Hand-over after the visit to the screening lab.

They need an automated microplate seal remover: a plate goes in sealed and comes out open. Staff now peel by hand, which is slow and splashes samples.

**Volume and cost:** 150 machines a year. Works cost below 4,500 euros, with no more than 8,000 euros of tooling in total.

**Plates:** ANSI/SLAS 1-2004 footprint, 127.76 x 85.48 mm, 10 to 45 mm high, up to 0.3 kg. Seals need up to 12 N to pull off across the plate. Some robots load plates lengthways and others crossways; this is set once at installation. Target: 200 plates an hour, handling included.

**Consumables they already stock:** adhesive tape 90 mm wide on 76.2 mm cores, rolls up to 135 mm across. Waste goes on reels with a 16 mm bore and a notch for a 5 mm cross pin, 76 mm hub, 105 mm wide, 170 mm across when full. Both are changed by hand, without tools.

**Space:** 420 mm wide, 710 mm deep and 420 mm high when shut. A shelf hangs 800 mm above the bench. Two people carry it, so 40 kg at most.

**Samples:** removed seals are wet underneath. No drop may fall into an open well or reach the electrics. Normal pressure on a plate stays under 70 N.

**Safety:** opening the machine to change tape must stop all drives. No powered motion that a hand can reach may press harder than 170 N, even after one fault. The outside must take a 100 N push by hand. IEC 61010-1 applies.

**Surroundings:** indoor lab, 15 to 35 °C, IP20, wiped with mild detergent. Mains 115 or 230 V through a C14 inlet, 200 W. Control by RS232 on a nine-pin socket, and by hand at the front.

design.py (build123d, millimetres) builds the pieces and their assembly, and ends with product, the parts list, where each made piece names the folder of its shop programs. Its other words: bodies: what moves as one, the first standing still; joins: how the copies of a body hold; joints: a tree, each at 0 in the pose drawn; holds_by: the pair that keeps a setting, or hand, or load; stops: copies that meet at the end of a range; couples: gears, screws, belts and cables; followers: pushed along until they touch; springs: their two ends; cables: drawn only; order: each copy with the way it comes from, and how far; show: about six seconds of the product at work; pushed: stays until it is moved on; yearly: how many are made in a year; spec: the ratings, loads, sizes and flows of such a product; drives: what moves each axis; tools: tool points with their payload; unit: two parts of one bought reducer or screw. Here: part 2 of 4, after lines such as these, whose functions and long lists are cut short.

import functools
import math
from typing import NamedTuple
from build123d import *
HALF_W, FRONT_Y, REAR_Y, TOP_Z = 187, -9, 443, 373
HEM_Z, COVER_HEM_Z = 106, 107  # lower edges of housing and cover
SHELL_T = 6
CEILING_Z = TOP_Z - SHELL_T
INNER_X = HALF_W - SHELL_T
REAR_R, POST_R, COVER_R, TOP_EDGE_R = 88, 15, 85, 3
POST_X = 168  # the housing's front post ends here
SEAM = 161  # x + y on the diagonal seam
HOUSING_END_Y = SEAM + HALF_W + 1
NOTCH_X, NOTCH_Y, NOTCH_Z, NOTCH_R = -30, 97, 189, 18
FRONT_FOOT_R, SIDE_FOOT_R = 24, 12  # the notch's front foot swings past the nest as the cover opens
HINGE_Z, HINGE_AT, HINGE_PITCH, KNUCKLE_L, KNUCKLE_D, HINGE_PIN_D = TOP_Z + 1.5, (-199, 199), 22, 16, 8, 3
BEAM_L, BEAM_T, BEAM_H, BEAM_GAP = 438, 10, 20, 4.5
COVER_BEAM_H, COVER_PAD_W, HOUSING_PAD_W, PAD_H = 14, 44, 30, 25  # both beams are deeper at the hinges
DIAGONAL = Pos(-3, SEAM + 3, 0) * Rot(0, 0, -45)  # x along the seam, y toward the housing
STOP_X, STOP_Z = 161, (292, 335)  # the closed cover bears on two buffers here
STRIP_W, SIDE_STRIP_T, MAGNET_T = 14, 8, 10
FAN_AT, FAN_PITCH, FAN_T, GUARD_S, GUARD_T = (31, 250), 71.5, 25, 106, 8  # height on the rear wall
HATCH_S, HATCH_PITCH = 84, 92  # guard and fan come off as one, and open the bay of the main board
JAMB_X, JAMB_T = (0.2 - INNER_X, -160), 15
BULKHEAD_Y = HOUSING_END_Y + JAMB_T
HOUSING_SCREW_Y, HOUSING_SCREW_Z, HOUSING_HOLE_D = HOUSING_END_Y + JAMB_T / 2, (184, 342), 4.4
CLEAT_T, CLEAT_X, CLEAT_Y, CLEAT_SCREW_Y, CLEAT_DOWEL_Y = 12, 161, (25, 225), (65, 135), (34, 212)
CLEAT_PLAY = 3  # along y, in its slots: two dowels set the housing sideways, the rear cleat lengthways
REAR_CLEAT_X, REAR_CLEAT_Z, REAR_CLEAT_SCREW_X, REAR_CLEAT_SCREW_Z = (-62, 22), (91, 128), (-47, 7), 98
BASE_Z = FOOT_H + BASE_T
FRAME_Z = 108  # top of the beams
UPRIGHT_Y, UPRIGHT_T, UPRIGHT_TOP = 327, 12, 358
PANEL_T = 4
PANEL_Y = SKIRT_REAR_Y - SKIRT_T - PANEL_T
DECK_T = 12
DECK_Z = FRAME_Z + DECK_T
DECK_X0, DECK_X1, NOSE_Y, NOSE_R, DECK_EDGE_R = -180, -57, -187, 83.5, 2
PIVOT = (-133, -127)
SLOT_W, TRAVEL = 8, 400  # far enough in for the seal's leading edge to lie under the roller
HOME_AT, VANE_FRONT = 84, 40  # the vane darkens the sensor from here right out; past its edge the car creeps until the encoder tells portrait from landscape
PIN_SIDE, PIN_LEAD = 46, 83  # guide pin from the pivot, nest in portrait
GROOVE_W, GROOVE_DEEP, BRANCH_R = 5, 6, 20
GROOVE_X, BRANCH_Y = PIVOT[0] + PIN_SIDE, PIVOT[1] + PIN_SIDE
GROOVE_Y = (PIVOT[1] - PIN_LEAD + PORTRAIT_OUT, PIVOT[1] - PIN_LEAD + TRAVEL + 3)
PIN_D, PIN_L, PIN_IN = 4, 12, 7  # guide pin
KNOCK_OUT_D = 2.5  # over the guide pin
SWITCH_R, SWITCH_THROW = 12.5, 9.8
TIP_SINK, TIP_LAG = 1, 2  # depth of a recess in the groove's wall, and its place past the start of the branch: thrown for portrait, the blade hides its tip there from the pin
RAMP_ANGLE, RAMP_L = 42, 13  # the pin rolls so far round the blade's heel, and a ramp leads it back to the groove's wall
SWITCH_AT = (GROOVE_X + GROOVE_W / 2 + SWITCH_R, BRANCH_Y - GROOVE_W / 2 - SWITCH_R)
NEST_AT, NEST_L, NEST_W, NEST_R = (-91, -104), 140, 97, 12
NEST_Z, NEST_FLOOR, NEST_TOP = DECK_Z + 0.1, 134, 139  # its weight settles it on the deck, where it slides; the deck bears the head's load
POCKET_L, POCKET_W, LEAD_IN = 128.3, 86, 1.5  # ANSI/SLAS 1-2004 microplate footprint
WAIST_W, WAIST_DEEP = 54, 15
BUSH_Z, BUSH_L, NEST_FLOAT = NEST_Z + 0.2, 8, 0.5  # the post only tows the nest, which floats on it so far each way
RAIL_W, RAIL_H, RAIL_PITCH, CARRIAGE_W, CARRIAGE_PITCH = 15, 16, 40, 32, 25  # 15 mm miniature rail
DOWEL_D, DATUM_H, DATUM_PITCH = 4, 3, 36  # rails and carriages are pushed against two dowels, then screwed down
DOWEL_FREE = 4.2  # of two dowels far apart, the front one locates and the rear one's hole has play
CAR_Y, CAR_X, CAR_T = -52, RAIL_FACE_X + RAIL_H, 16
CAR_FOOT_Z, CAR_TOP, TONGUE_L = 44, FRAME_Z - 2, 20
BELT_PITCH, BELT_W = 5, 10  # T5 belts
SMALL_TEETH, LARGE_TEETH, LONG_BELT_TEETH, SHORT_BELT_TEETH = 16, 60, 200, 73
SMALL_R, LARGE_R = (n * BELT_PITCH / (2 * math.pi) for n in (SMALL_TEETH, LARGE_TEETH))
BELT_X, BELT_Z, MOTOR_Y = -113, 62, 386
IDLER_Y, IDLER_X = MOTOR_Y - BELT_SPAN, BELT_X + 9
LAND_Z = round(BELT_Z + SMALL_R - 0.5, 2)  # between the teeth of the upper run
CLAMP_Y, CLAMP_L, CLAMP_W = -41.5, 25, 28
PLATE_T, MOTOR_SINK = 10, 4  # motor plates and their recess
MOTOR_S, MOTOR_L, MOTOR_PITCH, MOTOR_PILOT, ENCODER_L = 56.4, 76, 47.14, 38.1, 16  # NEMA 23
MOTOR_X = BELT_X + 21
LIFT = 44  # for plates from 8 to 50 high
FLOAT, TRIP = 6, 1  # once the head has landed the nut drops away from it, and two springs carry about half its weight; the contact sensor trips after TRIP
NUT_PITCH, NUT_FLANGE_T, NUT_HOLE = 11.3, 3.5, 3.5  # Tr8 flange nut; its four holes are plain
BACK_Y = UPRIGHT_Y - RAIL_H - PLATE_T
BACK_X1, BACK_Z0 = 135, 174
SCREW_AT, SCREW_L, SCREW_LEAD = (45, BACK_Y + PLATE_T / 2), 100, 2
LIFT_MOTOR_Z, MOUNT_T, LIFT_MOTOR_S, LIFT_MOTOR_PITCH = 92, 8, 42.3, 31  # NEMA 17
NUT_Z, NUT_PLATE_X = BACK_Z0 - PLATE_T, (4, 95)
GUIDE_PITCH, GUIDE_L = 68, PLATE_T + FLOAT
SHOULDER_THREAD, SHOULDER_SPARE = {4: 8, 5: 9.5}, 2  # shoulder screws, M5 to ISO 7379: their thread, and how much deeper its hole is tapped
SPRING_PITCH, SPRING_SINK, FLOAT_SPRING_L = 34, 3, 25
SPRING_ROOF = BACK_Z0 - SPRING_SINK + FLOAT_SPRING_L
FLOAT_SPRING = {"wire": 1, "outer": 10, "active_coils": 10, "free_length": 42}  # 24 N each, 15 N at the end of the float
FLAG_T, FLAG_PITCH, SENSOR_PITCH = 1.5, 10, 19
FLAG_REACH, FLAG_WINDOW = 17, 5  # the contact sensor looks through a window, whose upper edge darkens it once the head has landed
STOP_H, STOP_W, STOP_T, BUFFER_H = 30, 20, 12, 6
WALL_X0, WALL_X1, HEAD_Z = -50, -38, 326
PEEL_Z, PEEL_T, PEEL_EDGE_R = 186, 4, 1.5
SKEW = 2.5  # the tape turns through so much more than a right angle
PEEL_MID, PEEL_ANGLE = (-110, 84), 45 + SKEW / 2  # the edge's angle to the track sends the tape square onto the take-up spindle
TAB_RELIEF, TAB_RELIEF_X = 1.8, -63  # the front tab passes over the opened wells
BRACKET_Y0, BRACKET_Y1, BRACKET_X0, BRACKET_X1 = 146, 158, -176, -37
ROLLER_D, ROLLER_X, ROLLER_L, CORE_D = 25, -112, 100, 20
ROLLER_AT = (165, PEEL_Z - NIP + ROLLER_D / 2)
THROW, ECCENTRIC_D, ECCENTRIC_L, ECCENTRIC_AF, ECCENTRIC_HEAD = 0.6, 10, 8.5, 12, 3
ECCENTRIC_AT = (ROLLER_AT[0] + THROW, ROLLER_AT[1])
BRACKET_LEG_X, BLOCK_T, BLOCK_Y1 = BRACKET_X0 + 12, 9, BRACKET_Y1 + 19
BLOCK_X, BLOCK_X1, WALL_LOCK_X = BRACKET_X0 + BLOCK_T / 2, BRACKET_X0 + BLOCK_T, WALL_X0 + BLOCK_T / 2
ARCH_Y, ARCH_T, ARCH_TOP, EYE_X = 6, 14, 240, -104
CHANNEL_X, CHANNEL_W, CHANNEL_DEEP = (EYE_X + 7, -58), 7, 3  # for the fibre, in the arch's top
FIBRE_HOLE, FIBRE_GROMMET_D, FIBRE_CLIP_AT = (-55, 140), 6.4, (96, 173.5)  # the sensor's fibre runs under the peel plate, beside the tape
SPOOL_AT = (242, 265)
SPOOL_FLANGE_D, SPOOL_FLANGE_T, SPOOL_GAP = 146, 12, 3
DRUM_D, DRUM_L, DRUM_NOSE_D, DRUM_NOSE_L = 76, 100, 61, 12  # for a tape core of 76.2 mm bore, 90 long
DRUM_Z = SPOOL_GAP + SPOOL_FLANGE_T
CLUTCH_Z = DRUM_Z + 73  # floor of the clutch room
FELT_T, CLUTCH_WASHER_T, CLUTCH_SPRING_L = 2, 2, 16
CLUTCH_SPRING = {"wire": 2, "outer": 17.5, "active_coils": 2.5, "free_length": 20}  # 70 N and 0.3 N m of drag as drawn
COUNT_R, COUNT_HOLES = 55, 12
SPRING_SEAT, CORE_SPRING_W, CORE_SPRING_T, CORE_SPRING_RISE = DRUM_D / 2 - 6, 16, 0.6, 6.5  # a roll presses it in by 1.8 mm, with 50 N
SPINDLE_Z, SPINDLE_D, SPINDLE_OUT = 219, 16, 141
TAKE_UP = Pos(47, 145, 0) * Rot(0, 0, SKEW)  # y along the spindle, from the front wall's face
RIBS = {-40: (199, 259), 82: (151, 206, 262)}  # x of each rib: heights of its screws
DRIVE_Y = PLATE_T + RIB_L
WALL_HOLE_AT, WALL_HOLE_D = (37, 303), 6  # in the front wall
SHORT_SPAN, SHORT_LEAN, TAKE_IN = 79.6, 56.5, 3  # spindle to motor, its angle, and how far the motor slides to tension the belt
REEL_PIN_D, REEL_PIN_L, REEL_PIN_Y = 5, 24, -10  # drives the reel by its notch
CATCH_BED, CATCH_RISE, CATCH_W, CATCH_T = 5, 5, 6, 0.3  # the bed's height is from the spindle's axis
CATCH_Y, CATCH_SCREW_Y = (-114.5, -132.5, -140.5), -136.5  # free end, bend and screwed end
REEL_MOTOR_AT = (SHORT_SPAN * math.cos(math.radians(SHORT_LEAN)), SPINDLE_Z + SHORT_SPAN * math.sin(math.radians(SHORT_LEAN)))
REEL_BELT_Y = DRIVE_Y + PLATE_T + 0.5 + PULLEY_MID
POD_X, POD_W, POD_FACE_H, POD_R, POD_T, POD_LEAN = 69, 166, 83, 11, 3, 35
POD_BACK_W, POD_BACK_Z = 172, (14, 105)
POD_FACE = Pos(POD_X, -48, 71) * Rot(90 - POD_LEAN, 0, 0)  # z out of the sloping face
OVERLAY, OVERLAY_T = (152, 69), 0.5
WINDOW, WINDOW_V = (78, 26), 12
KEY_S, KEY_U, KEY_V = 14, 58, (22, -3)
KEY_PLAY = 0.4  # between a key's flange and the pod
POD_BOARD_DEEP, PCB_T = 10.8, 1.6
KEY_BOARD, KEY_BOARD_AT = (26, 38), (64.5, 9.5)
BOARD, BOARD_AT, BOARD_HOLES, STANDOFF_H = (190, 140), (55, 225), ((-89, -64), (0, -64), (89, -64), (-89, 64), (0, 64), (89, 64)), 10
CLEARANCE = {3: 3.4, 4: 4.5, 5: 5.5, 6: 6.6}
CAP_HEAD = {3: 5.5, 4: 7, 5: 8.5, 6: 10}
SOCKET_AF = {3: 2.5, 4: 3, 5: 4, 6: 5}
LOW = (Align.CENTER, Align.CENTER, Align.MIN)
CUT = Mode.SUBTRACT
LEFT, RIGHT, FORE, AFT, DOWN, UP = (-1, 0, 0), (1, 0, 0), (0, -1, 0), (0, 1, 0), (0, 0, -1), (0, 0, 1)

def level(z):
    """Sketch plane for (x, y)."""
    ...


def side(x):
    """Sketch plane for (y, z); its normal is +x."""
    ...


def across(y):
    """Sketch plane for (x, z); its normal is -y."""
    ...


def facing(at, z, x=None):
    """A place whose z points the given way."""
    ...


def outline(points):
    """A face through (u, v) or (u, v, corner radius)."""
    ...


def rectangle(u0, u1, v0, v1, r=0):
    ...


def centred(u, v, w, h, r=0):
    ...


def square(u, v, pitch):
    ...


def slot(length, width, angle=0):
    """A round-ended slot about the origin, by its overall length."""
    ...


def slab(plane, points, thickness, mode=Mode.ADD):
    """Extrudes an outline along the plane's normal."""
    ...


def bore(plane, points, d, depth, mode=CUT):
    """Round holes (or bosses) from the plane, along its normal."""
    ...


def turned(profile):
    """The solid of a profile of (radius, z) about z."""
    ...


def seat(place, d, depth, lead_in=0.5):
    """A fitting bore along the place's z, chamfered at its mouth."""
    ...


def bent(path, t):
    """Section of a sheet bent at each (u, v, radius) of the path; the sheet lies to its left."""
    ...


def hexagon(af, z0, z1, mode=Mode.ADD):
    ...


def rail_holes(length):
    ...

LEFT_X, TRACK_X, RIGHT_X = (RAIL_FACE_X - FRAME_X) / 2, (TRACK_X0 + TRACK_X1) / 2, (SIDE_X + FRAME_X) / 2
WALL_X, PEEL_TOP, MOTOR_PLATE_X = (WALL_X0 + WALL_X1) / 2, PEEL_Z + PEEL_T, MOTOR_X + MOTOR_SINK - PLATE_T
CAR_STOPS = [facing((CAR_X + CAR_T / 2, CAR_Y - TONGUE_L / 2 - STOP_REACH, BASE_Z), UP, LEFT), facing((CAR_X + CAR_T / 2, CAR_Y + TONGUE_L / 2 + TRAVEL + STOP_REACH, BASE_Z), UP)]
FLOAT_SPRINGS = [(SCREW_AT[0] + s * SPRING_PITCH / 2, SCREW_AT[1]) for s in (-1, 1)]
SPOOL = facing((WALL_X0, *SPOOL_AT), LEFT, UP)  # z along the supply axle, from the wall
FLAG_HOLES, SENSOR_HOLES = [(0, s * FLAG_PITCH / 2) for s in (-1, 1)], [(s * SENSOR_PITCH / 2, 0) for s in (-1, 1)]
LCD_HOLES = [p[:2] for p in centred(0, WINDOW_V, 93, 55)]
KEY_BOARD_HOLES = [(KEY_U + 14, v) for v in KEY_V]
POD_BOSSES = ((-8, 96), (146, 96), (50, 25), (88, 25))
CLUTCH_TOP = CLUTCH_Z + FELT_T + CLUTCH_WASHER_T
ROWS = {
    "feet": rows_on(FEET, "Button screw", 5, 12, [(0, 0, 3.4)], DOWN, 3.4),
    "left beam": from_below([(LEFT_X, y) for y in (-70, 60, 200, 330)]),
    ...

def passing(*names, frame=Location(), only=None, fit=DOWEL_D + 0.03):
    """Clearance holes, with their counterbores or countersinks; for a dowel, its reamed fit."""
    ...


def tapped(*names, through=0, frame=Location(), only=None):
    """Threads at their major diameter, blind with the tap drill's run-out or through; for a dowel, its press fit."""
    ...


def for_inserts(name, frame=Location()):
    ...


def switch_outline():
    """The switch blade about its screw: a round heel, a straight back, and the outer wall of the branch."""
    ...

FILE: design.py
def make_deck():
    centre = Vector(DECK_X0 + NOSE_R, NOSE_Y + NOSE_R)
    blend = Vector(DECK_X1, centre.Y + math.sqrt(NOSE_R ** 2 - (DECK_X1 - centre.X) ** 2))
    reach = PIVOT[0] + math.hypot(PIN_SIDE, PIN_LEAD) + 0.5
    branch, straight = (Vector(SWITCH_AT) + Vector(SWITCH_R + 0.55, 0).rotate(Axis.Z, a) for a in (90 - RAMP_ANGLE, 180 + RAMP_ANGLE))  # where the two ramps begin
    with BuildPart() as deck:
        with BuildSketch(level(FRAME_Z)) as plan:
            add(outline([(DECK_X0, centre.Y), (DECK_X1, centre.Y), (DECK_X1, BULKHEAD_Y, 4), (DECK_X0, BULKHEAD_Y, 4)]))
            with Locations(centre):
                Circle(NOSE_R)
            fillet(plan.vertices().sort_by_distance(blend)[0], 25)
        extrude(amount=DECK_T)
        fillet(deck.edges().group_by(Axis.Z)[-1], DECK_EDGE_R)
        with BuildSketch(level(FRAME_Z)):
            with Locations((PIVOT[0], PIVOT[1] + TRAVEL / 2)):
                SlotCenterToCenter(TRAVEL + 10, SLOT_W, rotation=90)
        extrude(amount=DECK_T, mode=CUT)
        with BuildSketch(level(DECK_Z)):
            with Locations((GROOVE_X, sum(GROOVE_Y) / 2)):
                SlotCenterToCenter(GROOVE_Y[1] - GROOVE_Y[0], GROOVE_W, rotation=90)
            SlotArc(Edge.make_circle(BRANCH_R, Plane((GROOVE_X + BRANCH_R, BRANCH_Y + BRANCH_R, 0)), 180, 270), GROOVE_W)
            SlotArc(Edge.make_circle(BRANCH_R, Plane((GROOVE_X + BRANCH_R + TIP_SINK, BRANCH_Y + BRANCH_R - TIP_LAG, 0)), 180, 225), GROOVE_W)  # houses the blade's tip
            with Locations(((GROOVE_X + BRANCH_R + reach) / 2, BRANCH_Y)):
                SlotCenterToCenter(reach - GROOVE_X - BRANCH_R, GROOVE_W)
            with Locations(SWITCH_AT):
                Circle(SWITCH_R + 0.3)
            add(outline([SWITCH_AT, (straight.X, straight.Y), (GROOVE_X + GROOVE_W / 2, straight.Y - RAMP_L), (GROOVE_X, straight.Y - RAMP_L), (GROOVE_X, BRANCH_Y + BRANCH_R - 6), (GROOVE_X + 5, BRANCH_Y + 7),
                         (SWITCH_AT[0], BRANCH_Y), (branch.X + RAMP_L, BRANCH_Y), (branch.X + RAMP_L, BRANCH_Y - GROOVE_W / 2), (branch.X, branch.Y)]))
        extrude(amount=-GROOVE_DEEP, mode=CUT)
        passing("deck")
        passing("deck dowels", only=[0])
        passing("deck dowels", only=[1], fit=DOWEL_FREE)
        tapped("switch", through=DECK_T - GROOVE_DEEP)
        tapped("bulkhead")
    return deck.part


def make_switch_blade():
    with BuildPart() as blade:
        extrude(level(DECK_Z - GROOVE_DEEP) * Pos(*SWITCH_AT) * switch_outline(), GROOVE_DEEP - 0.1)
        passing("switch")
    return blade.part


GUIDE_PIN = Pos(PIVOT[0] + PIN_LEAD, BRANCH_Y, NEST_Z)


def make_nest():
    a, b, waist = NEST_L / 2, NEST_W / 2, WAIST_W / 2
    quarter = [(waist, b, 12), (a, b, NEST_R), (a, 20, 6), (a - 4, 14, 6)]
    half = [(0, b - WAIST_DEEP - 1, 10), *quarter, *((u, -v, r) for u, v, r in quarter[::-1])]
    floor, top = Plane((*NEST_AT, NEST_FLOOR)), Plane((*NEST_AT, NEST_TOP))
    with BuildPart() as nest:
        slab(Plane((*NEST_AT, NEST_Z)), [*half, *((-u, -v, r) for u, v, r in half)], NEST_TOP - NEST_Z)
        # what stands round the plate's pocket: two corners at the rear, four tabs at the front
        for u0, u1, v0, v1 in ((-POCKET_L / 2, POCKET_L / 2, -POCKET_W / 2, POCKET_W / 2), (-33, 33, 0, b + 5), (-38, 38, -b - 5, 0), (-a - 5, a + 5, -23, 23),
                               (55, a + 5, -b - 5, -35), (-a - 5, -55, -b - 5, -35)):
            slab(floor, rectangle(u0, u1, v0, v1), NEST_TOP - NEST_FLOOR, CUT)
        bore(floor, [(s * (POCKET_L / 2 - 1.5), POCKET_W / 2 - 1.5) for s in (-1, 1)], 7, NEST_TOP - NEST_FLOOR)
        loft([top.offset(-k) * outline(centred(0, 0, POCKET_L + 2 * (LEAD_IN - k), POCKET_W + 2 * (LEAD_IN - k), 2 + LEAD_IN - k)) for k in (LEAD_IN, 0)], mode=CUT)
        for angle in (-28, 28):  # crossed drain channels
            extrude(floor * slot(64, 12, angle), -1, mode=CUT)
        bore(level(BUSH_Z), [PIVOT], 8, BUSH_L)
        bore(level(NEST_Z), [PIVOT], 12.5, BUSH_Z + 1 - NEST_Z)
        bore(level(BUSH_Z + BUSH_L), [PIVOT], 10, NEST_TOP - BUSH_Z - BUSH_L)
        bore(Plane(GUIDE_PIN), [(0, 0)], PIN_D, PIN_IN)
        bore(Plane(GUIDE_PIN), [(0, 0)], KNOCK_OUT_D, NEST_FLOOR - NEST_Z)
    return nest.part


def make_car():
    front, rear = CAR_Y - 24, CLAMP_Y + CLAMP_L / 2
    with BuildPart() as car:
        slab(side(CAR_X), [(PIVOT[1] - 8, CAR_TOP, 2), (PIVOT[1] - 8, CAR_TOP - 12, 2), (front, CAR_TOP - 12, 8), (front, 59, 3), (CAR_Y - TONGUE_L / 2, 59, 4.5), (CAR_Y - TONGUE_L / 2, CAR_FOOT_Z),
                           (CAR_Y + TONGUE_L / 2, CAR_FOOT_Z), (CAR_Y + TONGUE_L / 2, 59, 4.5), (rear, 59, 3), (rear, CAR_TOP, 3)], CAR_T)
        seat(facing((*PIVOT, CAR_TOP), DOWN), 6, 12, 0.3)
        passing("car", "shelf")
        tapped("vane", "car datum")
    return car.part


POST_COLLAR, POST_TOP = BUSH_Z - NEST_FLOAT - CAR_TOP, BUSH_Z + BUSH_L + NEST_FLOAT - CAR_TOP
POST_PROFILE = [(0, -11.5), (2.69, -11.5), (2.99, -11.2), (2.99, 0), (3.7, 0), (3.7, POST_COLLAR), (2.98, POST_COLLAR), (2.98, POST_TOP - 0.3), (2.68, POST_TOP), (0, POST_TOP)]
POST = Pos(*PIVOT, CAR_TOP)


def make_swivel_post():
    with BuildPart() as post:
        add(turned(POST_PROFILE))
        tapped("nest", "post", frame=POST)
    return post.part


def make_belt_shelf():
    with BuildPart() as shelf:
        slab(level(LAND_Z), centred(CAR_X + CAR_T + CLAMP_W / 2, CLAMP_Y, CLAMP_W, CLAMP_L), PLATE_T)
        slab(level(LAND_Z), centred(BELT_X, CLAMP_Y, BELT_W + 0.6, CLAMP_L), 0.9, CUT)  # squeezes the belt's back by 0.1
        passing("clamp")
        tapped("shelf")
    return shelf.part


def make_belt_clamp():
    teeth = [y for k in range(LONG_BELT_TEETH) if abs((y := MOTOR_Y - (k + 0.5) * BELT_PITCH) - CLAMP_Y) < CLAMP_L / 2 - 2]
    with BuildPart() as clamp:
        slab(level(LAND_Z), centred(BELT_X, CLAMP_Y, CLAMP_W - 2, CLAMP_L, 2), -7)
        for y in teeth:
            slab(level(LAND_Z), centred(BELT_X, y, CLAMP_W, 2.8), -1.3, CUT)
        tapped("clamp", through=7)
    return clamp.part


def make_motor_plate():
    with BuildPart() as plate:
        slab(side(MOTOR_PLATE_X), [(MOTOR_Y - 39, BASE_Z), (MOTOR_Y + 39, BASE_Z), (MOTOR_Y + 39, BELT_Z + 34, 5), (MOTOR_Y - 39, BELT_Z + 34, 5)], PLATE_T)
        slab(side(MOTOR_X), centred(MOTOR_Y, BELT_Z, MOTOR_S + 1, MOTOR_S + 1, 4.5), MOTOR_SINK, CUT)
        seat(facing((MOTOR_X, MOTOR_Y, BELT_Z), LEFT), MOTOR_PILOT + 0.1, PLATE_T - MOTOR_SINK)
        tapped("conveyor motor", through=PLATE_T - MOTOR_SINK)
        tapped("motor plate")
    return plate.part


def make_idler_block():
    with BuildPart() as block:
        slab(side(IDLER_X), [(IDLER_Y - 15, BASE_Z), (IDLER_Y + 15, BASE_Z), (IDLER_Y + 15, BELT_Z + 10, 8), (IDLER_Y - 15, BELT_Z + 10, 8)], PLATE_T)
        tapped("idler", through=PLATE_T)
        tapped("idler block")
    return block.part


def make_stop_block():
    with BuildPart() as block:
        slab(across(STOP_T / 2), [(-STOP_W / 2, 0), (STOP_W / 2, 0), (STOP_W / 2, STOP_H, 4), (-STOP_W / 2, STOP_H, 4)], STOP_T)
        tapped("buffers", through=STOP_T, frame=CAR_STOPS[0], only=[0])
        tapped("car stops", frame=CAR_STOPS[0], only=[0, 1])
    return block.part


def make_flag():
    with BuildPart() as flag:
        slab(level(0), [(-5, -10, 1), (4.5, -10, 1), (4.5, 2, 1), (FLAG_REACH, 2, 1), (FLAG_REACH, 10, 1), (-5, 10, 1)], FLAG_T)
        bore(level(0), FLAG_HOLES, CLEARANCE[3], FLAG_T)
    return flag.part


def make_contact_flag():
    top = FLAG_REACH + FLOAT + 2  # it keeps the beam dark to the end of the float
    with BuildPart() as flag:
        slab(level(0), [(-5, -10, 1), (4.5, -10, 1), (4.5, 2, 1), (top, 2, 1), (top, 12.5, 1), (-5, 12.5, 1)], FLAG_T)
        slab(level(0), centred(FLAG_REACH - FLAG_WINDOW / 2, 7.5, FLAG_WINDOW, FLAG_WINDOW, 0.5), FLAG_T, CUT)
        bore(level(0), FLAG_HOLES, CLEARANCE[3], FLAG_T)
    return flag.part


def make_home_vane():
    front, rear = -VANE_FRONT, HOME_AT - VANE_FRONT + 3
    with BuildPart() as vane:
        slab(level(0), [(-5, -10, 1), (8.5, -10, 1), (8.5, front, 1), (17, front, 1), (17, rear, 1), (8.5, rear, 1), (8.5, 10, 1), (-5, 10, 1)], FLAG_T)
        bore(level(0), FLAG_HOLES, CLEARANCE[3], FLAG_T)
    return vane.part


# ======== Elevator

def make_lift_mount():
    with BuildPart() as mount:
        slab(level(LIFT_MOTOR_Z), [(SCREW_AT[0] - 30, UPRIGHT_Y), (SCREW_AT[0] - 30, SCREW_AT[1] - 24, 6), (SCREW_AT[0] + 30, SCREW_AT[1] - 24, 6), (SCREW_AT[0] + 30, UPRIGHT_Y)], MOUNT_T)
        seat(Pos(*SCREW_AT, LIFT_MOTOR_Z), 22.1, MOUNT_T)
        passing("lift motor")
        tapped("lift mount")
    return mount.part


def make_nut_plate():
    with BuildPart() as plate:
        slab(level(NUT_Z), rectangle(*NUT_PLATE_X, SCREW_AT[1] - 11, SCREW_AT[1] + 17, 1), PLATE_T)
        bore(level(NUT_Z), [SCREW_AT], 10.4, PLATE_T)
        bore(level(NUT_Z), [(SCREW_AT[0] + s * GUIDE_PITCH / 2, SCREW_AT[1]) for s in (-1, 1)], 6.4, PLATE_T)  # lets the nut find the screw's axis
        bore(level(BACK_Z0), FLOAT_SPRINGS, FLOAT_SPRING["outer"] + 0.5, -SPRING_SINK)
        tapped("nut", through=PLATE_T)
        tapped("nut flag")
    return plate.part


def make_back_plate():
    x, top = SCREW_AT[0], LIFT_MOTOR_Z + SCREW_L + LIFT + 10
    half = [(28.5, BACK_Z0, 0), (28.5, SPRING_ROOF, 6.5), (10, SPRING_ROOF, 0), (10, top, 8)]  # room for springs and lead screw
    notch = [*((x - u, z, r) for u, z, r in half), *((x + u, z, r) for u, z, r in half[::-1])]
    with BuildPart() as plate:
        slab(across(BACK_Y + PLATE_T), [(WALL_X1, BACK_Z0), *notch, (BACK_X1, BACK_Z0, 5), (BACK_X1, HEAD_Z), (WALL_X1, HEAD_Z)], PLATE_T)
        passing("back plate")
        tapped("nut sensor", "back plate datum", through=PLATE_T)
        tapped("guides", "spring seats", "side wall", "side wall dowels", "head flag")
        tapped("top plate", only=[2, 3])
    return plate.part


# ======== Tape head

def make_side_wall():
    rear = BACK_Y + PLATE_T + 3
    with BuildPart() as wall:
        slab(side(WALL_X0), [(26, PEEL_Z), (26, PEEL_Z - 16, 6), (150, 162, 40), (190, 150, 20), (rear, 150, 8), (rear, HEAD_Z), (BRACKET_Y1, HEAD_Z), (BRACKET_Y1, PEEL_Z)], WALL_X1 - WALL_X0)
        bore(side(WALL_X0), [(BRACKET_Y1 - 1.5, PEEL_Z + 1.5)], 7, WALL_X1 - WALL_X0)  # corner relief
        seat(facing((WALL_X0, *SPOOL_AT), RIGHT), 10.05, 5)
        seat(facing((WALL_X0, *ECCENTRIC_AT), RIGHT), ECCENTRIC_D + 0.02, WALL_X1 - WALL_X0, 0.3)
        bore(across(BRACKET_Y1), [(WALL_LOCK_X, ECCENTRIC_AT[1])], CLEARANCE[4], BRACKET_Y1 - ECCENTRIC_AT[0])  # the eccentric's set screw passes here
        for d, depth in ((8.2, WALL_X1 - WALL_X0), (20, 2.5)):  # the spool counter and its outer nut
            bore(side(WALL_X0), [(SPOOL_AT[0], SPOOL_AT[1] - COUNT_R)], d, depth)
        passing("axle", "side wall", "side wall dowels")
        tapped("bracket", "bracket dowels", "peel plate")
        tapped("fibre clip", through=WALL_X1 - WALL_X0)
        tapped("top plate", only=[0, 1])
    return wall.part


def make_top_plate():
    rear, edge = BACK_Y + PLATE_T, lambda x: TAKE_UP.position.Y + (x - TAKE_UP.position.X) * math.tan(math.radians(SKEW))
    with BuildPart() as plate:
        slab(level(HEAD_Z), [(WALL_X0, edge(WALL_X0), 16), (148, edge(148), 8), (148, rear, 8), (WALL_X0, rear, 4)], PLATE_T)
        slab(level(HEAD_Z), rectangle(-20, 118, 176, 238, 12), PLATE_T, CUT)
        bore(level(HEAD_Z), [tuple(p.position)[:2] for p in ROWS["take-up dowels"].places], DOWEL_D + 0.03, PLATE_T)
        passing("top plate", "take-up")
    return plate.part


def bearing_seat(y, way):
    """A 6903 sits 7 deep in a plate, against a lip that bears on its outer ring."""
    seat(facing((0, y, SPINDLE_Z), (0, way, 0)), 29.98, 7)  # N7
    bore(across(y), [(0, SPINDLE_Z)], 26, -PLATE_T * way)


def make_front_wall():
    with BuildPart() as wall:
        slab(across(PLATE_T), [(-82, 140, 6), (103, 140, 10), (103, HEAD_Z, 14), (-82, HEAD_Z)], PLATE_T)
        bearing_seat(PLATE_T, -1)
        bore(across(PLATE_T), [WALL_HOLE_AT], WALL_HOLE_D, PLATE_T)
        passing("ribs front", "keeper", "rib dowels front", frame=TAKE_UP)
        tapped("amplifier", through=PLATE_T, frame=TAKE_UP)
        tapped("take-up", "take-up dowels", frame=TAKE_UP, only=[0, 1])
    return wall.part


def make_drive_plate():
    with BuildPart() as plate:
        slab(across(DRIVE_Y + PLATE_T), [(-50, 186, 8), (70, 141, 8), (92, 141, 6), (92, HEAD_Z), (-50, HEAD_Z)], PLATE_T)
        bearing_seat(DRIVE_Y, 1)
        slab(across(DRIVE_Y), centred(*REEL_MOTOR_AT, MOTOR_S + 1 + TAKE_IN, MOTOR_S + 1 + TAKE_IN, 4.5), -MOTOR_SINK, CUT)
        for at, width in ((REEL_MOTOR_AT, MOTOR_PILOT + 0.2), *((p, CLEARANCE[5]) for p in square(*REEL_MOTOR_AT, MOTOR_PITCH))):
            extrude(across(DRIVE_Y + PLATE_T) * Pos(*at) * slot(width + TAKE_IN, width, SHORT_LEAN), PLATE_T, mode=CUT)
        passing("ribs rear", "rib dowels rear", frame=TAKE_UP)
        tapped("take-up", frame=TAKE_UP, only=[2, 3])
    return plate.part


def rib(k):
    x = list(RIBS)[k]
    own = [i for i, u in enumerate(u for u in RIBS for _ in RIBS[u]) if u == x]
    with BuildPart() as plate:
        slab(side(x - PLATE_T / 2), rectangle(PLATE_T, DRIVE_Y, RIBS[x][0] - 9, RIBS[x][-1] + 9), PLATE_T)
        tapped("ribs front", "ribs rear", frame=TAKE_UP, only=own)
        tapped("rib dowels front", "rib dowels rear", frame=TAKE_UP, only=[k])
        if k:
            tapped("head clip", through=PLATE_T, frame=TAKE_UP)
    return plate.part


def make_short_rib():
    return rib(0)


def make_long_rib():
    return rib(1)


def make_bearing_keeper():
    with BuildPart() as keeper:
        slab(across(PLATE_T + 5), rectangle(-32, 22, SPINDLE_Z - 22, SPINDLE_Z + 30, 8), 5)
        bore(across(PLATE_T + 5), [(0, SPINDLE_Z)], 26, 5)
        tapped("keeper", through=5, frame=TAKE_UP)
    return keeper.part


HUB_Y = DRIVE_Y + PLATE_T + 1  # the slip hub's shoulder
JOURNAL_R, SHOULDER_Y = 8.504, DRIVE_Y - 0.3  # 6903, k5; the end play outlasts the tolerances of ribs and seats
SPINDLE_PROFILE = [(0, -SPINDLE_OUT), (SPINDLE_D / 2 - 2, -SPINDLE_OUT), (SPINDLE_D / 2, 2 - SPINDLE_OUT), (SPINDLE_D / 2, -1), (JOURNAL_R, 1), (JOURNAL_R, PLATE_T), (10, PLATE_T), (10, SHOULDER_Y),
                   (JOURNAL_R, SHOULDER_Y), (JOURNAL_R, HUB_Y - 0.5), (8, HUB_Y), (5.99, HUB_Y), (5.99, HUB_Y + 28.5), (5.49, HUB_Y + 29), (0, HUB_Y + 29)]
KEY_Y, KEY_L = HUB_Y + 10, 18
BELT_SLOPE = math.degrees(math.asin((LARGE_R - SMALL_R) / SHORT_SPAN))
REEL_BELT = TAKE_UP * Plane((0, REEL_BELT_Y, SPINDLE_Z), x_dir=Vector(1, 0, 0).rotate(Axis.Y, -SHORT_LEAN), z_dir=AFT).location
SPINDLE = TAKE_UP * facing((0, 0, SPINDLE_Z), AFT, UP)


def make_spindle():
    with BuildPart() as spindle:
        add(turned(SPINDLE_PROFILE))
        extrude(Plane((3.5, 0, KEY_Y), x_dir=UP, z_dir=RIGHT) * slot(KEY_L, 3.98), 3, mode=CUT)  # DIN 6885 key 4 x 4, P9
        bore(side(-SPINDLE_D / 2), [(0, REEL_PIN_Y)], REEL_PIN_D, SPINDLE_D)
        slab(side(CATCH_BED), rectangle(-SPINDLE_D / 2, SPINDLE_D / 2, CATCH_Y[1], CATCH_Y[0] + 2), 4, CUT)  # room to press the catch down
        slab(side(CATCH_BED), rectangle(-CATCH_W / 2 - 0.2, CATCH_W / 2 + 0.2, -SPINDLE_OUT - 1, CATCH_Y[1] + 1), 4, CUT)  # keeps it from turning on its screw
        tapped("reel catch", frame=SPINDLE)
    return spindle.part


def make_reel_catch():
    free, bend, end = CATCH_Y
    with BuildPart() as catch:
        slab(across(CATCH_W / 2), bent([(CATCH_BED + CATCH_RISE, free), (CATCH_BED, bend, 3), (CATCH_BED, end)], CATCH_T), CATCH_W)
        passing("reel catch", frame=SPINDLE)
    return catch.part


def make_bracket():
    t = BRACKET_Y1 - BRACKET_Y0
    with BuildPart() as bracket:
        slab(across(BRACKET_Y1), [(BRACKET_X1, PEEL_TOP), (BRACKET_X1, HEAD_Z - 2, 4), (-60, HEAD_Z - 2, 8), (-60, 292, 10), (BRACKET_X0, 233, 5), (BRACKET_X0, PEEL_TOP), (BRACKET_LEG_X, PEEL_TOP),
                                  (BRACKET_LEG_X, 213, 3.5), (-60, 213, 3.5), (-60, PEEL_TOP)], t)
        slab(across(BRACKET_Y1), [(-170, 222, 3.5), (-107, 222, 3.5), (-58, 279, 3.5)], t, CUT)
        slab(across(BRACKET_Y1), [(-95, 222, 3.5), (-58, 222, 3.5), (-58, 265, 3.5)], t, CUT)
        bore(across(BRACKET_Y1), [(WALL_LOCK_X, ECCENTRIC_AT[1])], 4, t)  # M4, for the right eccentric's set screw
        passing("bracket", "bracket dowels", "roller block")
        tapped("roller block dowel", through=t)
        tapped("peel corner")
    return bracket.part


def make_peel_plate():
    def on_edge(y, r):
        return PEEL_MID[0] - (y - PEEL_MID[1]) * math.tan(math.radians(PEEL_ANGLE)), y, r

    tab, rear, corner = -77, BRACKET_Y1 - 8, BRACKET_Y0 - 3
    with BuildPart() as plate:
        slab(level(PEEL_Z), [(BRACKET_X1, 2, 3), (BRACKET_X1, rear, 3), (BRACKET_LEG_X + 1, rear, 3), (BRACKET_LEG_X, BRACKET_Y1, 3), (BRACKET_X0 - 1, BRACKET_Y1, 3), (BRACKET_X0 - 1, corner, 3),
                             on_edge(corner, 5), on_edge(24, 2.5), (tab, 24, 3), (tab, 2, 3)], PEEL_T)
        fillet([*plate.edges().group_by(Axis.Z)[0], *plate.edges().group_by(Axis.Z)[-1]], PEEL_EDGE_R)
        slab(level(PEEL_Z), rectangle(tab - 1, TAB_RELIEF_X, 1, 25), TAB_RELIEF, CUT)
        passing("peel plate", "peel corner", "arch")
        bore(level(PEEL_Z), [FIBRE_HOLE], FIBRE_GROMMET_D, PEEL_T)
    return plate.part


def make_sensor_arch():
    with BuildPart() as arch:
        slab(across(ARCH_Y + ARCH_T), [(-74, PEEL_TOP), (BRACKET_X1 - 2, PEEL_TOP), (BRACKET_X1 - 2, ARCH_TOP, 27), (EYE_X - 8, ARCH_TOP, 2), (EYE_X - 8, ARCH_TOP - 12, 2), (-74, ARCH_TOP - 12, 7)], ARCH_T)
        bore(level(ARCH_TOP), [(EYE_X, ARCH_Y + ARCH_T / 2)], 6.2, -12)  # for the fibre head
        extrude(level(ARCH_TOP) * Pos(sum(CHANNEL_X) / 2, ARCH_Y + ARCH_T / 2) * slot(CHANNEL_X[1] - CHANNEL_X[0], CHANNEL_W), -CHANNEL_DEEP, mode=CUT)
        tapped("arch")
    return arch.part


def make_roller_block():
    with BuildPart() as block:
        slab(side(BRACKET_X0), [(BRACKET_Y1, PEEL_TOP), (BLOCK_Y1, PEEL_TOP, 5), (BLOCK_Y1, 226, 3), (BRACKET_Y1, 226)], BLOCK_T)
        seat(facing((BLOCK_X1, *ECCENTRIC_AT), LEFT), ECCENTRIC_D + 0.02, BLOCK_T, 0.3)
        bore(across(BLOCK_Y1), [(BLOCK_X, ECCENTRIC_AT[1])], 4, BLOCK_Y1 - ECCENTRIC_AT[0])  # M4, for the left eccentric's set screw
        tapped("roller block")
        passing("roller block dowel")
    return block.part


ROLLER = facing((ROLLER_X, *ROLLER_AT), RIGHT)
ROLLER_SEAT, CORE_SEAT_R = ROLLER_L / 2 - 5, 7.993  # 688, N7
AXLE_ENDS = (BLOCK_X1 + ECCENTRIC_HEAD - ROLLER_X + 0.1, WALL_X0 - ECCENTRIC_HEAD - ROLLER_X)
ROLLER_AXLE_PROFILE = [(0, AXLE_ENDS[0] - 10), (2.5, AXLE_ENDS[0] - 10), (3, AXLE_ENDS[0] - 9.5), (3, AXLE_ENDS[0]), (4, AXLE_ENDS[0]), (4, -ROLLER_SEAT), (5, -ROLLER_SEAT), (5, ROLLER_SEAT), (4, ROLLER_SEAT),
                       (4, AXLE_ENDS[1]), (3, AXLE_ENDS[1]), (3, AXLE_ENDS[1] + 9.5), (2.5, AXLE_ENDS[1] + 10), (0, AXLE_ENDS[1] + 10)]
CORE_PROFILE = [(8.3, -ROLLER_L / 2), (CORE_D / 2, -ROLLER_L / 2), (CORE_D / 2, ROLLER_L / 2), (8.3, ROLLER_L / 2), (CORE_SEAT_R, ROLLER_L / 2 - 0.3), (CORE_SEAT_R, ROLLER_SEAT),
                (7, ROLLER_SEAT), (7, -ROLLER_SEAT), (CORE_SEAT_R, -ROLLER_SEAT), (CORE_SEAT_R, 0.3 - ROLLER_L / 2)]
SHANK_R = ECCENTRIC_D / 2 - 0.01
ECCENTRIC_PROFILE = [(0, -ECCENTRIC_L), (SHANK_R - 0.3, -ECCENTRIC_L), (SHANK_R, 0.3 - ECCENTRIC_L), (SHANK_R, 0), (0, 0)]
ECCENTRICS = [facing((BLOCK_X1, *ECCENTRIC_AT), RIGHT, FORE), facing((WALL_X0, *ECCENTRIC_AT), LEFT, FORE)]


def revolved(profile):
    with BuildPart() as piece:
        add(turned(profile))
    return piece.part


def tube(bore_d, d, z0, z1):
    return revolved(rectangle(bore_d / 2, d / 2, z0, z1))


def coil(spring, length):
    return tube(spring["outer"] - 2 * spring["wire"], spring["outer"], 0, length)


def make_roller_axle():
    return revolved(ROLLER_AXLE_PROFILE)


def make_roller_core():
    return revolved(CORE_PROFILE)


def make_eccentric():
    with BuildPart() as eccentric:
        add(turned(ECCENTRIC_PROFILE))
        hexagon(ECCENTRIC_AF, 0, ECCENTRIC_HEAD)
        seat(facing((THROW, 0, ECCENTRIC_HEAD), DOWN), 6.05, ECCENTRIC_HEAD + ECCENTRIC_L, 0.3)
    return eccentric.part


def make_roller_sleeve():
    return tube(CORE_D + 0.04, ROLLER_D, -ROLLER_L / 2, ROLLER_L / 2)


THREAD_Z = CLUTCH_TOP + 10
KNOB_Z, KNOB_HUB, KNOB_H, KNOB_D = CLUTCH_TOP + CLUTCH_SPRING_L, 8, 16, 28
AXLE_END = KNOB_Z + KNOB_H
SPOOL_AXLE_PROFILE = [(0, -4.5), (4.5, -4.5), (5, -4), (5, 0), (8, 0), (8, DRUM_Z), (6, DRUM_Z), (6, THREAD_Z - 0.5), (5.5, THREAD_Z), (4, THREAD_Z), (4, AXLE_END - 0.8), (3.2, AXLE_END), (0, AXLE_END)]
AXLE_FLAT = 5
DRUM_END = DRUM_Z + DRUM_L
OUTER_SEAT_Z, DRUM_SEAT_R = CLUTCH_Z - 9, 13.97  # 6001, pressed into acetal; flange and felt washer shut the rings in

DRUM_PROFILE = [(14.3, DRUM_Z), (DRUM_D / 2, DRUM_Z), (DRUM_D / 2, DRUM_END - DRUM_NOSE_L - 2), (DRUM_D / 2 - 2, DRUM_END - DRUM_NOSE_L), (DRUM_NOSE_D / 2, DRUM_END - DRUM_NOSE_L), (DRUM_NOSE_D / 2, DRUM_END - 4),
                (DRUM_NOSE_D / 2 - 4, DRUM_END), (21, DRUM_END), (21, CLUTCH_Z), (14.3, CLUTCH_Z), (DRUM_SEAT_R, CLUTCH_Z - 0.3), (DRUM_SEAT_R, OUTER_SEAT_Z), (12, OUTER_SEAT_Z), (12, DRUM_Z + 8),
                (DRUM_SEAT_R, DRUM_Z + 8), (DRUM_SEAT_R, DRUM_Z + 0.3)]
KNOB_PROFILE = [(4, 0), (10, 0), (10, KNOB_HUB), (KNOB_D / 2, KNOB_HUB), (KNOB_D / 2, KNOB_H - 1), (KNOB_D / 2 - 1, KNOB_H), (4, KNOB_H)]
# From the tip: a foot that slides on the bed and is bent 0.2 into it, the bow that grips the roll, and the screwed end
CORE_SPRING_PATH = [(SPRING_SEAT + 1.5, DRUM_END), (SPRING_SEAT - 0.2, DRUM_Z + 82, 3.6), (SPRING_SEAT + CORE_SPRING_RISE, DRUM_Z + 52, 3), (SPRING_SEAT, DRUM_Z + 22, 3.6), (SPRING_SEAT, DRUM_Z + 2)]


def make_spool_axle():
    with BuildPart() as axle:
        add(turned(SPOOL_AXLE_PROFILE))
        slab(level(CLUTCH_Z + 1), rectangle(AXLE_FLAT, 8, -8, 8), THREAD_Z - CLUTCH_Z, CUT)  # keeps the clutch washer from turning
        tapped("axle", frame=SPOOL)
    return axle.part


def make_drum():
    with BuildPart() as drum:
        add(turned(DRUM_PROFILE))
        slab(side(SPRING_SEAT), centred(0, DRUM_Z + DRUM_L / 2, CORE_SPRING_W + 1, DRUM_L + 20), 8, CUT)  # bed of the core spring
        tapped("spool flange", "core spring", frame=SPOOL)
    return drum.part


def make_core_spring():
    with BuildPart() as spring:
        slab(across(CORE_SPRING_W / 2), bent(CORE_SPRING_PATH, CORE_SPRING_T), CORE_SPRING_W)
        passing("core spring", frame=SPOOL)
    return spring.part


def make_spool_flange():
    with BuildPart() as flange:
        add(turned(rectangle(12, SPOOL_FLANGE_D / 2, SPOOL_GAP, DRUM_Z)))
        with Locations(facing((0, 0, SPOOL_GAP), UP)):
            with PolarLocations(COUNT_R, COUNT_HOLES):
                Cylinder(7, 8, align=LOW, mode=CUT)  # counted by the proximity switch
        passing("spool flange", frame=SPOOL)
    return flange.part


def make_felt_washer():
    return tube(25, 40, 0, FELT_T)


def make_clutch_washer():
    with BuildPart() as washer:
        with BuildSketch():
            Circle(20)
            Circle(6.15, mode=CUT)
            add(outline(rectangle(AXLE_FLAT + 0.15, 8, -5, 5)))
        extrude(amount=CLUTCH_WASHER_T)
    return washer.part


def make_clutch_spring():
    return coil(CLUTCH_SPRING, CLUTCH_SPRING_L)


def make_clutch_knob():
    with BuildPart() as knob:
        add(turned(KNOB_PROFILE))
        with PolarLocations(KNOB_D / 2 + 2.5, 8):
            with Locations((0, 0, KNOB_HUB)):
                Cylinder(4, KNOB_H - KNOB_HUB, align=LOW, mode=CUT)
    return knob.part


def make_float_spring():
    return coil(FLOAT_SPRING, FLOAT_SPRING_L)


# ======== Housing and cover

HOUSING_PATH = [(POST_X, FRONT_Y), (HALF_W, FRONT_Y, POST_R), (HALF_W, REAR_Y, REAR_R), (-HALF_W, REAR_Y, REAR_R), (-HALF_W, HOUSING_END_Y)]
COVER_PATH = [(-HALF_W, HOUSING_END_Y - 3), (-HALF_W, FRONT_Y, COVER_R), (POST_X - 1, FRONT_Y)]


def make_housing_wall():
    with BuildPart() as wall:
        slab(level(HEM_Z), bent(HOUSING_PATH, SHELL_T), CEILING_Z - HEM_Z)
        slab(across(REAR_Y), centred(*FAN_AT, HATCH_S, HATCH_S, 4), SHELL_T, CUT)
        bore(across(REAR_Y), square(*FAN_AT, HATCH_PITCH), 5, SHELL_T)  # for inserts
        bore(side(-HALF_W), [(HOUSING_SCREW_Y, z) for z in HOUSING_SCREW_Z], HOUSING_HOLE_D, SHELL_T + 1)
    return wall.part


def lid(points):
    """A top plate: its outer edge rounded, notched on the seam for the knuckles."""
    with BuildPart() as top:
        slab(level(CEILING_Z), points, SHELL_T)
        fillet([e for e in top.edges().group_by(Axis.Z)[-1] if abs(e.center().X + e.center().Y - SEAM) > 2 and e.length > 3.5], TOP_EDGE_R)
        for t in HINGE_AT:
            slab(Plane(DIAGONAL).offset(CEILING_Z), centred(t, 0, KNUCKLE_L + 5, 11, 2.1), SHELL_T, CUT)
    return top.part


def make_housing_top():
    return lid([*HOUSING_PATH, (POST_X, SEAM + 1 - POST_X)])


def make_cover_top():
    return lid([(-HALF_W, SEAM - 1 + HALF_W), *COVER_PATH[1:], (POST_X - 1, SEAM - POST_X)])


def hinge_beam(way, height, pad_w):
    """A strip under a top plate, with a pad at each hinge; a pad that reaches the beam's end runs out there."""
    end, low, pad = BEAM_L / 2, CEILING_Z - height, CEILING_Z - PAD_H
    inner, outer = (HINGE_AT[1] + s * pad_w / 2 for s in (-1, 1))
    half = [(inner, low, 3.5), (inner, pad, 1), *([(outer, pad, 1), (outer, low, 3.5), (end, low, 0)] if outer < end else [(end, pad, 1)]), (end, CEILING_Z, 0)]
    slab(across(way * BEAM_GAP), [*half, *((-t, z, r) for t, z, r in half[::-1])], -way * BEAM_T)


def make_housing_beam():
    with BuildPart() as beam:
        hinge_beam(1, BEAM_H, HOUSING_PAD_W)
        for_inserts("housing hinges", DIAGONAL)
    return beam.part


def make_cover_beam():
    with BuildPart() as beam:
        hinge_beam(-1, COVER_BEAM_H, COVER_PAD_W)
        passing("cover hinges", frame=DIAGONAL)
    return beam.part


def make_jamb():
    with BuildPart() as jamb:
        slab(across(BULKHEAD_Y), rectangle(*JAMB_X, DECK_Z, CEILING_Z), JAMB_T)
        slab(level(DECK_Z), rectangle(JAMB_X[0], JAMB_X[0] + 1, BULKHEAD_Y - 4, BULKHEAD_Y), CEILING_Z - DECK_Z, CUT)  # clears the housing's bend
        passing("jamb")
        tapped("cover switch", "housing")
    return jamb.part


def make_cleat():
    with BuildPart() as cleat:
        slab(level(FRAME_Z), [(INNER_X, CLEAT_Y[0]), (INNER_X, CLEAT_Y[1]), (CLEAT_X, CLEAT_Y[1], 5), (CLEAT_X, CLEAT_Y[0], 5)], CLEAT_T)
        for places, width in ((CLEAT_SCREW_Y, 5), (CLEAT_DOWEL_Y, DOWEL_D + 0.1)):
            for y in places:
                extrude(level(FRAME_Z) * Pos(RIGHT_X, y) * slot(width + CLEAT_PLAY, width, 90), CLEAT_T, mode=CUT)
    return cleat.part


def make_rear_cleat():
    """Its ledge stands on the rear panel, and its tab is screwed to the panel's back."""
    wall, panel = across(REAR_Y - SHELL_T), across(PANEL_Y + PANEL_T)
    with BuildPart() as cleat:
        slab(wall, rectangle(*REAR_CLEAT_X, *REAR_CLEAT_Z, 3), CLEAT_T)
        slab(panel, rectangle(*REAR_CLEAT_X, REAR_CLEAT_Z[0], FRAME_Z), CLEAT_T, CUT)
        bore(wall, [(x, REAR_CLEAT_SCREW_Z) for x in REAR_CLEAT_SCREW_X], CLEARANCE[5], CLEAT_T)
    return cleat.part


def make_cover_stop():
    y = FRONT_Y + SHELL_T + BUFFER_H
    with BuildPart() as stop:
        slab(across(y), [(INNER_X, STOP_Z[0] - 10), (INNER_X, STOP_Z[1] + 10), (152, STOP_Z[1] + 10, 4), (152, STOP_Z[0] - 10, 4)], -12)
        slab(level(STOP_Z[0] - 10), rectangle(INNER_X - 3, INNER_X, y, y + 3), STOP_Z[1] - STOP_Z[0] + 20, CUT)  # clears the post's bend
        tapped("buffers", through=12, only=[4, 5])
    return stop.part


def make_fan_guard():
    with BuildPart() as guard:
        slab(across(REAR_Y), centred(*FAN_AT, GUARD_S, GUARD_S, 8), -GUARD_T)
        for k in range(-4, 5):
            slab(across(REAR_Y), centred(FAN_AT[0], FAN_AT[1] + 8 * k, 2 * math.sqrt(38 ** 2 - (8 * k) ** 2) // 2 * 2, 5, 2.4), -GUARD_T, CUT)
        passing("fan", "fan guard")
    return guard.part


def make_cover_wall():
    def notch(edge, far, foot):
        return [(far, COVER_HEM_Z - 5), (far, NOTCH_Z), (edge, NOTCH_Z, NOTCH_R), (edge, COVER_HEM_Z, foot), (edge + 2 * foot, COVER_HEM_Z), (edge + 2 * foot, COVER_HEM_Z - 5)]

    with BuildPart() as wall:
        slab(level(COVER_HEM_Z), bent(COVER_PATH, SHELL_T), CEILING_Z - COVER_HEM_Z)
        slab(across(FRONT_Y + COVER_R), notch(NOTCH_X, -HALF_W - 1, FRONT_FOOT_R), COVER_R + 1, CUT)
        slab(side(-HALF_W - 1), notch(NOTCH_Y, FRONT_Y, SIDE_FOOT_R), SHELL_T + 2, CUT)
    return wall.part


def make_side_strip():
    with BuildPart() as strip:
        slab(side(-INNER_X), centred(325, 234, STRIP_W, 222, 2), SIDE_STRIP_T)
        tapped("magnet", through=SIDE_STRIP_T)
    return strip.part


def make_front_strip():
    with BuildPart() as strip:
        slab(across(FRONT_Y + SHELL_T), centred(STOP_X - 3, 200, STRIP_W, 156, 2), -SHELL_T)
    return strip.part


# ======== Control pod

def pod_body(wall):
    face = Plane(POD_FACE).offset(-wall) * outline(rectangle(wall - POD_W / 2, POD_W / 2 - wall, 1.4 * wall - POD_FACE_H / 2, POD_FACE_H / 2 - 0.5 * wall, POD_R - wall))
    back = across(0) * outline(rectangle(POD_X + wall - POD_BACK_W / 2, POD_X - wall + POD_BACK_W / 2, POD_BACK_Z[0] + wall, POD_BACK_Z[1] - wall, POD_R - wall))
    return Solid.make_loft([face.outer_wire(), back.outer_wire()], ruled=True)


def make_pod():
    face = Plane(POD_FACE)
    with BuildPart() as pod:
        add(pod_body(0))
        fillet(pod.faces().sort_by(Axis(face.origin, face.z_dir))[-1].edges(), 3.5)
        add(pod_body(POD_T), mode=CUT)
        bore(face.offset(-POD_T + 0.5), LCD_HOLES + KEY_BOARD_HOLES, 6, POD_T - 0.5 - POD_BOARD_DEEP, Mode.ADD)
        bore(across(0), POD_BOSSES, 13, 10, Mode.ADD)
        bore(face.offset(-POD_BOARD_DEEP), LCD_HOLES + KEY_BOARD_HOLES, 2.3, 8.6)
        for_inserts("pod")
        slab(face, centred(0, 0, OVERLAY[0] + 1, OVERLAY[1] + 1, 8.5), -OVERLAY_T, CUT)
        slab(face, centred(0, WINDOW_V, WINDOW[0] + 6, WINDOW[1] + 6, 6), -OVERLAY_T - 1, CUT)
        slab(face, centred(0, WINDOW_V, *WINDOW, 3), -POD_T, CUT)
        for v in KEY_V:
            slab(face, centred(KEY_U, v, KEY_S + 0.6, KEY_S + 0.6, 4.3), -POD_T, CUT)
    return pod.part


def make_overlay():
    with BuildPart() as overlay:
        slab(level(0), centred(0, 0, *OVERLAY, 8), -OVERLAY_T)
        slab(level(0), centred(0, WINDOW_V, *WINDOW, 3), -OVERLAY_T, CUT)
        for v in KEY_V:
            slab(level(0), centred(KEY_U, v, KEY_S + 0.6, KEY_S + 0.6, 4.3), -OVERLAY_T, CUT)
    return overlay.part


def make_window():
    with BuildPart() as window:
        slab(level(-OVERLAY_T), centred(0, WINDOW_V, WINDOW[0] + 5, WINDOW[1] + 5, 5.5), -1)
    return window.part


def make_key():
    with BuildPart() as key:
        slab(level(-POD_T - KEY_PLAY), centred(0, 0, KEY_S, KEY_S, 4), POD_T + KEY_PLAY + 1.2)
        fillet(key.edges().group_by(Axis.Z)[-1], 1)
        slab(level(-POD_T - KEY_PLAY), centred(0, 0, KEY_S + 3, KEY_S + 3, 5), 5 + POD_T + KEY_PLAY - POD_BOARD_DEEP)
    return key.part


def make_key_board():
    with BuildPart() as board:
        slab(level(0), centred(0, 0, *KEY_BOARD, 2), PCB_T)
        bore(level(0), [(u - KEY_BOARD_AT[0], v - KEY_BOARD_AT[1]) for u, v in KEY_BOARD_HOLES], 3.2, PCB_T)
    return board.part


def make_main_board():
    with BuildPart() as board:
        slab(level(0), centred(0, 0, *BOARD, 3), PCB_T)
        bore(level(0), BOARD_HOLES, 3.2, PCB_T)
    return board.part


# ======== Bought parts

@functools.cache
def make_screw(kind, d, length):
    r = d / 2
    shank = [(0, -length), (r - 0.12 * d, -length), (r, 0.12 * d - length)]
    with BuildPart() as screw:
        if kind == "Dowel":
            add(turned([*shank, (r, -0.12 * d), (r - 0.12 * d, 0), (0, 0)]).moved(Pos(0, 0, length)))
        elif kind == "Cap screw":
            add(turned([*shank, (r, 0), (CAP_HEAD[d] / 2, 0), (CAP_HEAD[d] / 2, 0.9 * d), (CAP_HEAD[d] / 2 - 0.1 * d, d), (0, d)]))
            hexagon(SOCKET_AF[d], 0.45 * d, d, CUT)
        elif kind == "Shoulder screw":
            add(turned([*shank, (r, SHOULDER_THREAD[d] - length), (r + 0.49, SHOULDER_THREAD[d] - length), (r + 0.49, 0), (r + 2.5, 0), (r + 2.5, r + 2), (0, r + 2)]))
            hexagon(r + 0.5, 2, r + 2, CUT)
        elif kind == "Jack post":
            add(turned([*shank, (r, 0), (0, 0)]))
            hexagon(4.75, 0, 5)
            bore(level(5), [(0, 0)], 2.3, -4)
        elif kind == "Tapping screw":
            add(turned([(0, -length), (0.1 * d, -length), (r, 0.8 * d - length), (r, 0), (0.95 * d, 0), (0.95 * d, 0.48 * d), (0.62 * d, 0.83 * d), (0, 0.83 * d)]))
            for size in ((d, 0.7), (0.7, d)):
                slab(level(0.83 * d), centred(0, 0, *size), -0.45 * d, CUT)
        elif kind == "Countersunk screw":
            add(turned([*shank, (r, -0.62 * d), (1.12 * d, 0), (0, 0)]))
            hexagon(0.625 * d, -0.44 * d, 0, CUT)
        else:
            add(turned([*shank, (r, 0), (0.95 * d, 0), (0.95 * d, 0.1 * d), (0.72 * d, 0.38 * d), (0.42 * d, 0.55 * d), (0, 0.55 * d)]))
            hexagon(0.625 * d, 0.2 * d, d, CUT)
    return screw.part


def screws(piece):
    """Every copy of one size, in the order of the rows."""
    return [p * Pos(0, 0, -r.length * (r.kind == "Dowel")) * make_screw(r.kind, r.d, r.length) for r in ROWS.values() if r.piece == piece for p in r.places]


BEARINGS = {"6903": (17, 21.2, 30, 7), "6001": (12, 17.1, 28, 8), "688": (8, 10.6, 16, 5)}  # bore, between the rings, outside, width


def make_inner_ring(name):
    d, mid, _, w = BEARINGS[name]
    return revolved([(d / 2 + 0.3, 0), (mid / 2, 0), (mid / 2, w), (d / 2 + 0.3, w), (d / 2, w - 0.3), (d / 2, 0.3)])


def make_outer_ring(name):
    _, mid, d, w = BEARINGS[name]
    return revolved([(mid / 2 + 0.05, 0.3), (d / 2 - 2, 0.3), (d / 2 - 2, 0), (d / 2 - 0.3, 0), (d / 2, 0.3), (d / 2, w - 0.3), (d / 2 - 0.3, w), (d / 2 - 2, w), (d / 2 - 2, w - 0.3), (mid / 2 + 0.05, w - 0.3)])


def make_nut(d, af, h):
    with BuildPart() as nut:
        hexagon(af, 0, h)
        bore(level(0), [(0, 0)], d, h)
    return nut.part


def make_flange_nut(d, af, h, flange):
    with BuildPart() as nut:
        hexagon(af, 0, h)
        bore(level(0), [(0, 0)], flange, 0.2 * d, Mode.ADD)
        bore(level(0), [(0, 0)], d, h)
    return nut.part


def make_guide_pin():
    return revolved([(0, 0), (PIN_D / 2 - 0.3, 0), (PIN_D / 2, 0.8), (PIN_D / 2, PIN_L - 0.8), (PIN_D / 2 - 0.3, PIN_L), (0, PIN_L)])


def make_reel_pin():
    with BuildPart() as pin:
        with Locations((0, 0, -REEL_PIN_L / 2)):
            Cylinder(REEL_PIN_D / 2, REEL_PIN_L)
            chamfer(pin.edges().filter_by(GeomType.CIRCLE), 1, 0.5)
            Cylinder(REEL_PIN_D / 2 - 1, REEL_PIN_L, mode=CUT)
        with Locations((0, -REEL_PIN_D / 2, -REEL_PIN_L / 2)):
            Box(0.6, REEL_PIN_D, REEL_PIN_L, mode=CUT)
    return pin.part


def make_fibre_head():
    with BuildPart() as head:
        hexagon(10, 0, 7)
        bore(level(0), [(0, 0)], 6, -16, Mode.ADD)
    return head.part


def make_standoff():
    with BuildPart() as standoff:
        hexagon(5.5, -STANDOFF_H, 0)
        bore(level(-STANDOFF_H), [(0, 0)], 3, -6, Mode.ADD)
        bore(level(0), [(0, 0)], 3, -6)
    return standoff.part


def make_rubber_foot(d, h, hole, sink, seat):
    return revolved([(hole / 2, 0), (d / 2, 0), (0.42 * d, h), (sink / 2, h), (sink / 2, seat), (hole / 2, seat)])


def rail_bar(length, play, mode):
    w, n = RAIL_W / 2 + play, 6.3 + play
    half = [(w, -play), (w, 4.5), (n, 5.8), (n, 6.8), (w, 8), (w, 9.5 + play), (w - 0.5, 10 + play)]
    slab(side(-length / 2), [*half, *((-u, v) for u, v in half[::-1])], length, mode)


def make_rail(length):
    with BuildPart() as rail:
        rail_bar(length, 0, Mode.ADD)
        with Locations(*[(u, 0, 10) for u in rail_holes(length)]):
            CounterBoreHole(1.75, 3, 4.5)
    return rail.part


def make_carriage():
    with BuildPart() as carriage:
        slab(level(4), centred(0, 0, 43.4, CARRIAGE_W), RAIL_H - 4)
        slab(level(4), centred(0, 0, 58.8, 31), RAIL_H - 4.6)
        rail_bar(60, 0.15, CUT)
        bore(level(RAIL_H), square(0, 0, CARRIAGE_PITCH), 3, -4)
    return carriage.part


def make_motor():
    with BuildPart() as motor:
        slab(level(0), centred(0, 0, MOTOR_S, MOTOR_S, 4.5), -MOTOR_L)
        for u, v in square(0, 0, MOTOR_PITCH + 10):
            slab(level(-5), centred(u, v, 19.6, 19.6, 4.8), 5 - MOTOR_L, CUT)
        bore(level(0), [(0, 0)], MOTOR_PILOT, 1.6, Mode.ADD)
        bore(level(-MOTOR_L), [(0, 0)], 40, -ENCODER_L, Mode.ADD)
        bore(level(1.6), [(0, 0)], 8.2, -5.6)
        bore(level(0), square(0, 0, MOTOR_PITCH), 5.1, -5)
    return motor.part


def make_motor_shaft():
    with BuildPart() as shaft:
        add(turned([(0, -3.8), (4, -3.8), (4, 20.5), (3.5, 21), (0, 21)]))
        slab(level(6), rectangle(3.5, 5, -4, 4), 15, CUT)
    return shaft.part


def make_lift_motor():
    with BuildPart() as motor:
        slab(level(0), centred(0, 0, LIFT_MOTOR_S, LIFT_MOTOR_S, 5), -48)
        bore(level(0), [(0, 0)], 22, 2, Mode.ADD)
        bore(level(-48), [(0, 0)], 32, -14, Mode.ADD)
        bore(level(2), [(0, 0)], 8.2, -9)
        bore(level(0), square(0, 0, LIFT_MOTOR_PITCH), 3, -4.5)
    return motor.part


def make_lead_screw():
    return revolved([(0, -6.8), (4, -6.8), (4, SCREW_L - 0.8), (3.2, SCREW_L), (0, SCREW_L)])


def make_lead_nut():
    with BuildPart() as nut:
        add(turned([(4.05, -5), (5.1, -5), (5.1, -NUT_FLANGE_T), (11, -NUT_FLANGE_T), (11, 0), (5.1, 0), (5.1, 10), (4.05, 10)]))
        bore(level(0), square(0, 0, NUT_PITCH), NUT_HOLE, -NUT_FLANGE_T)
    return nut.part
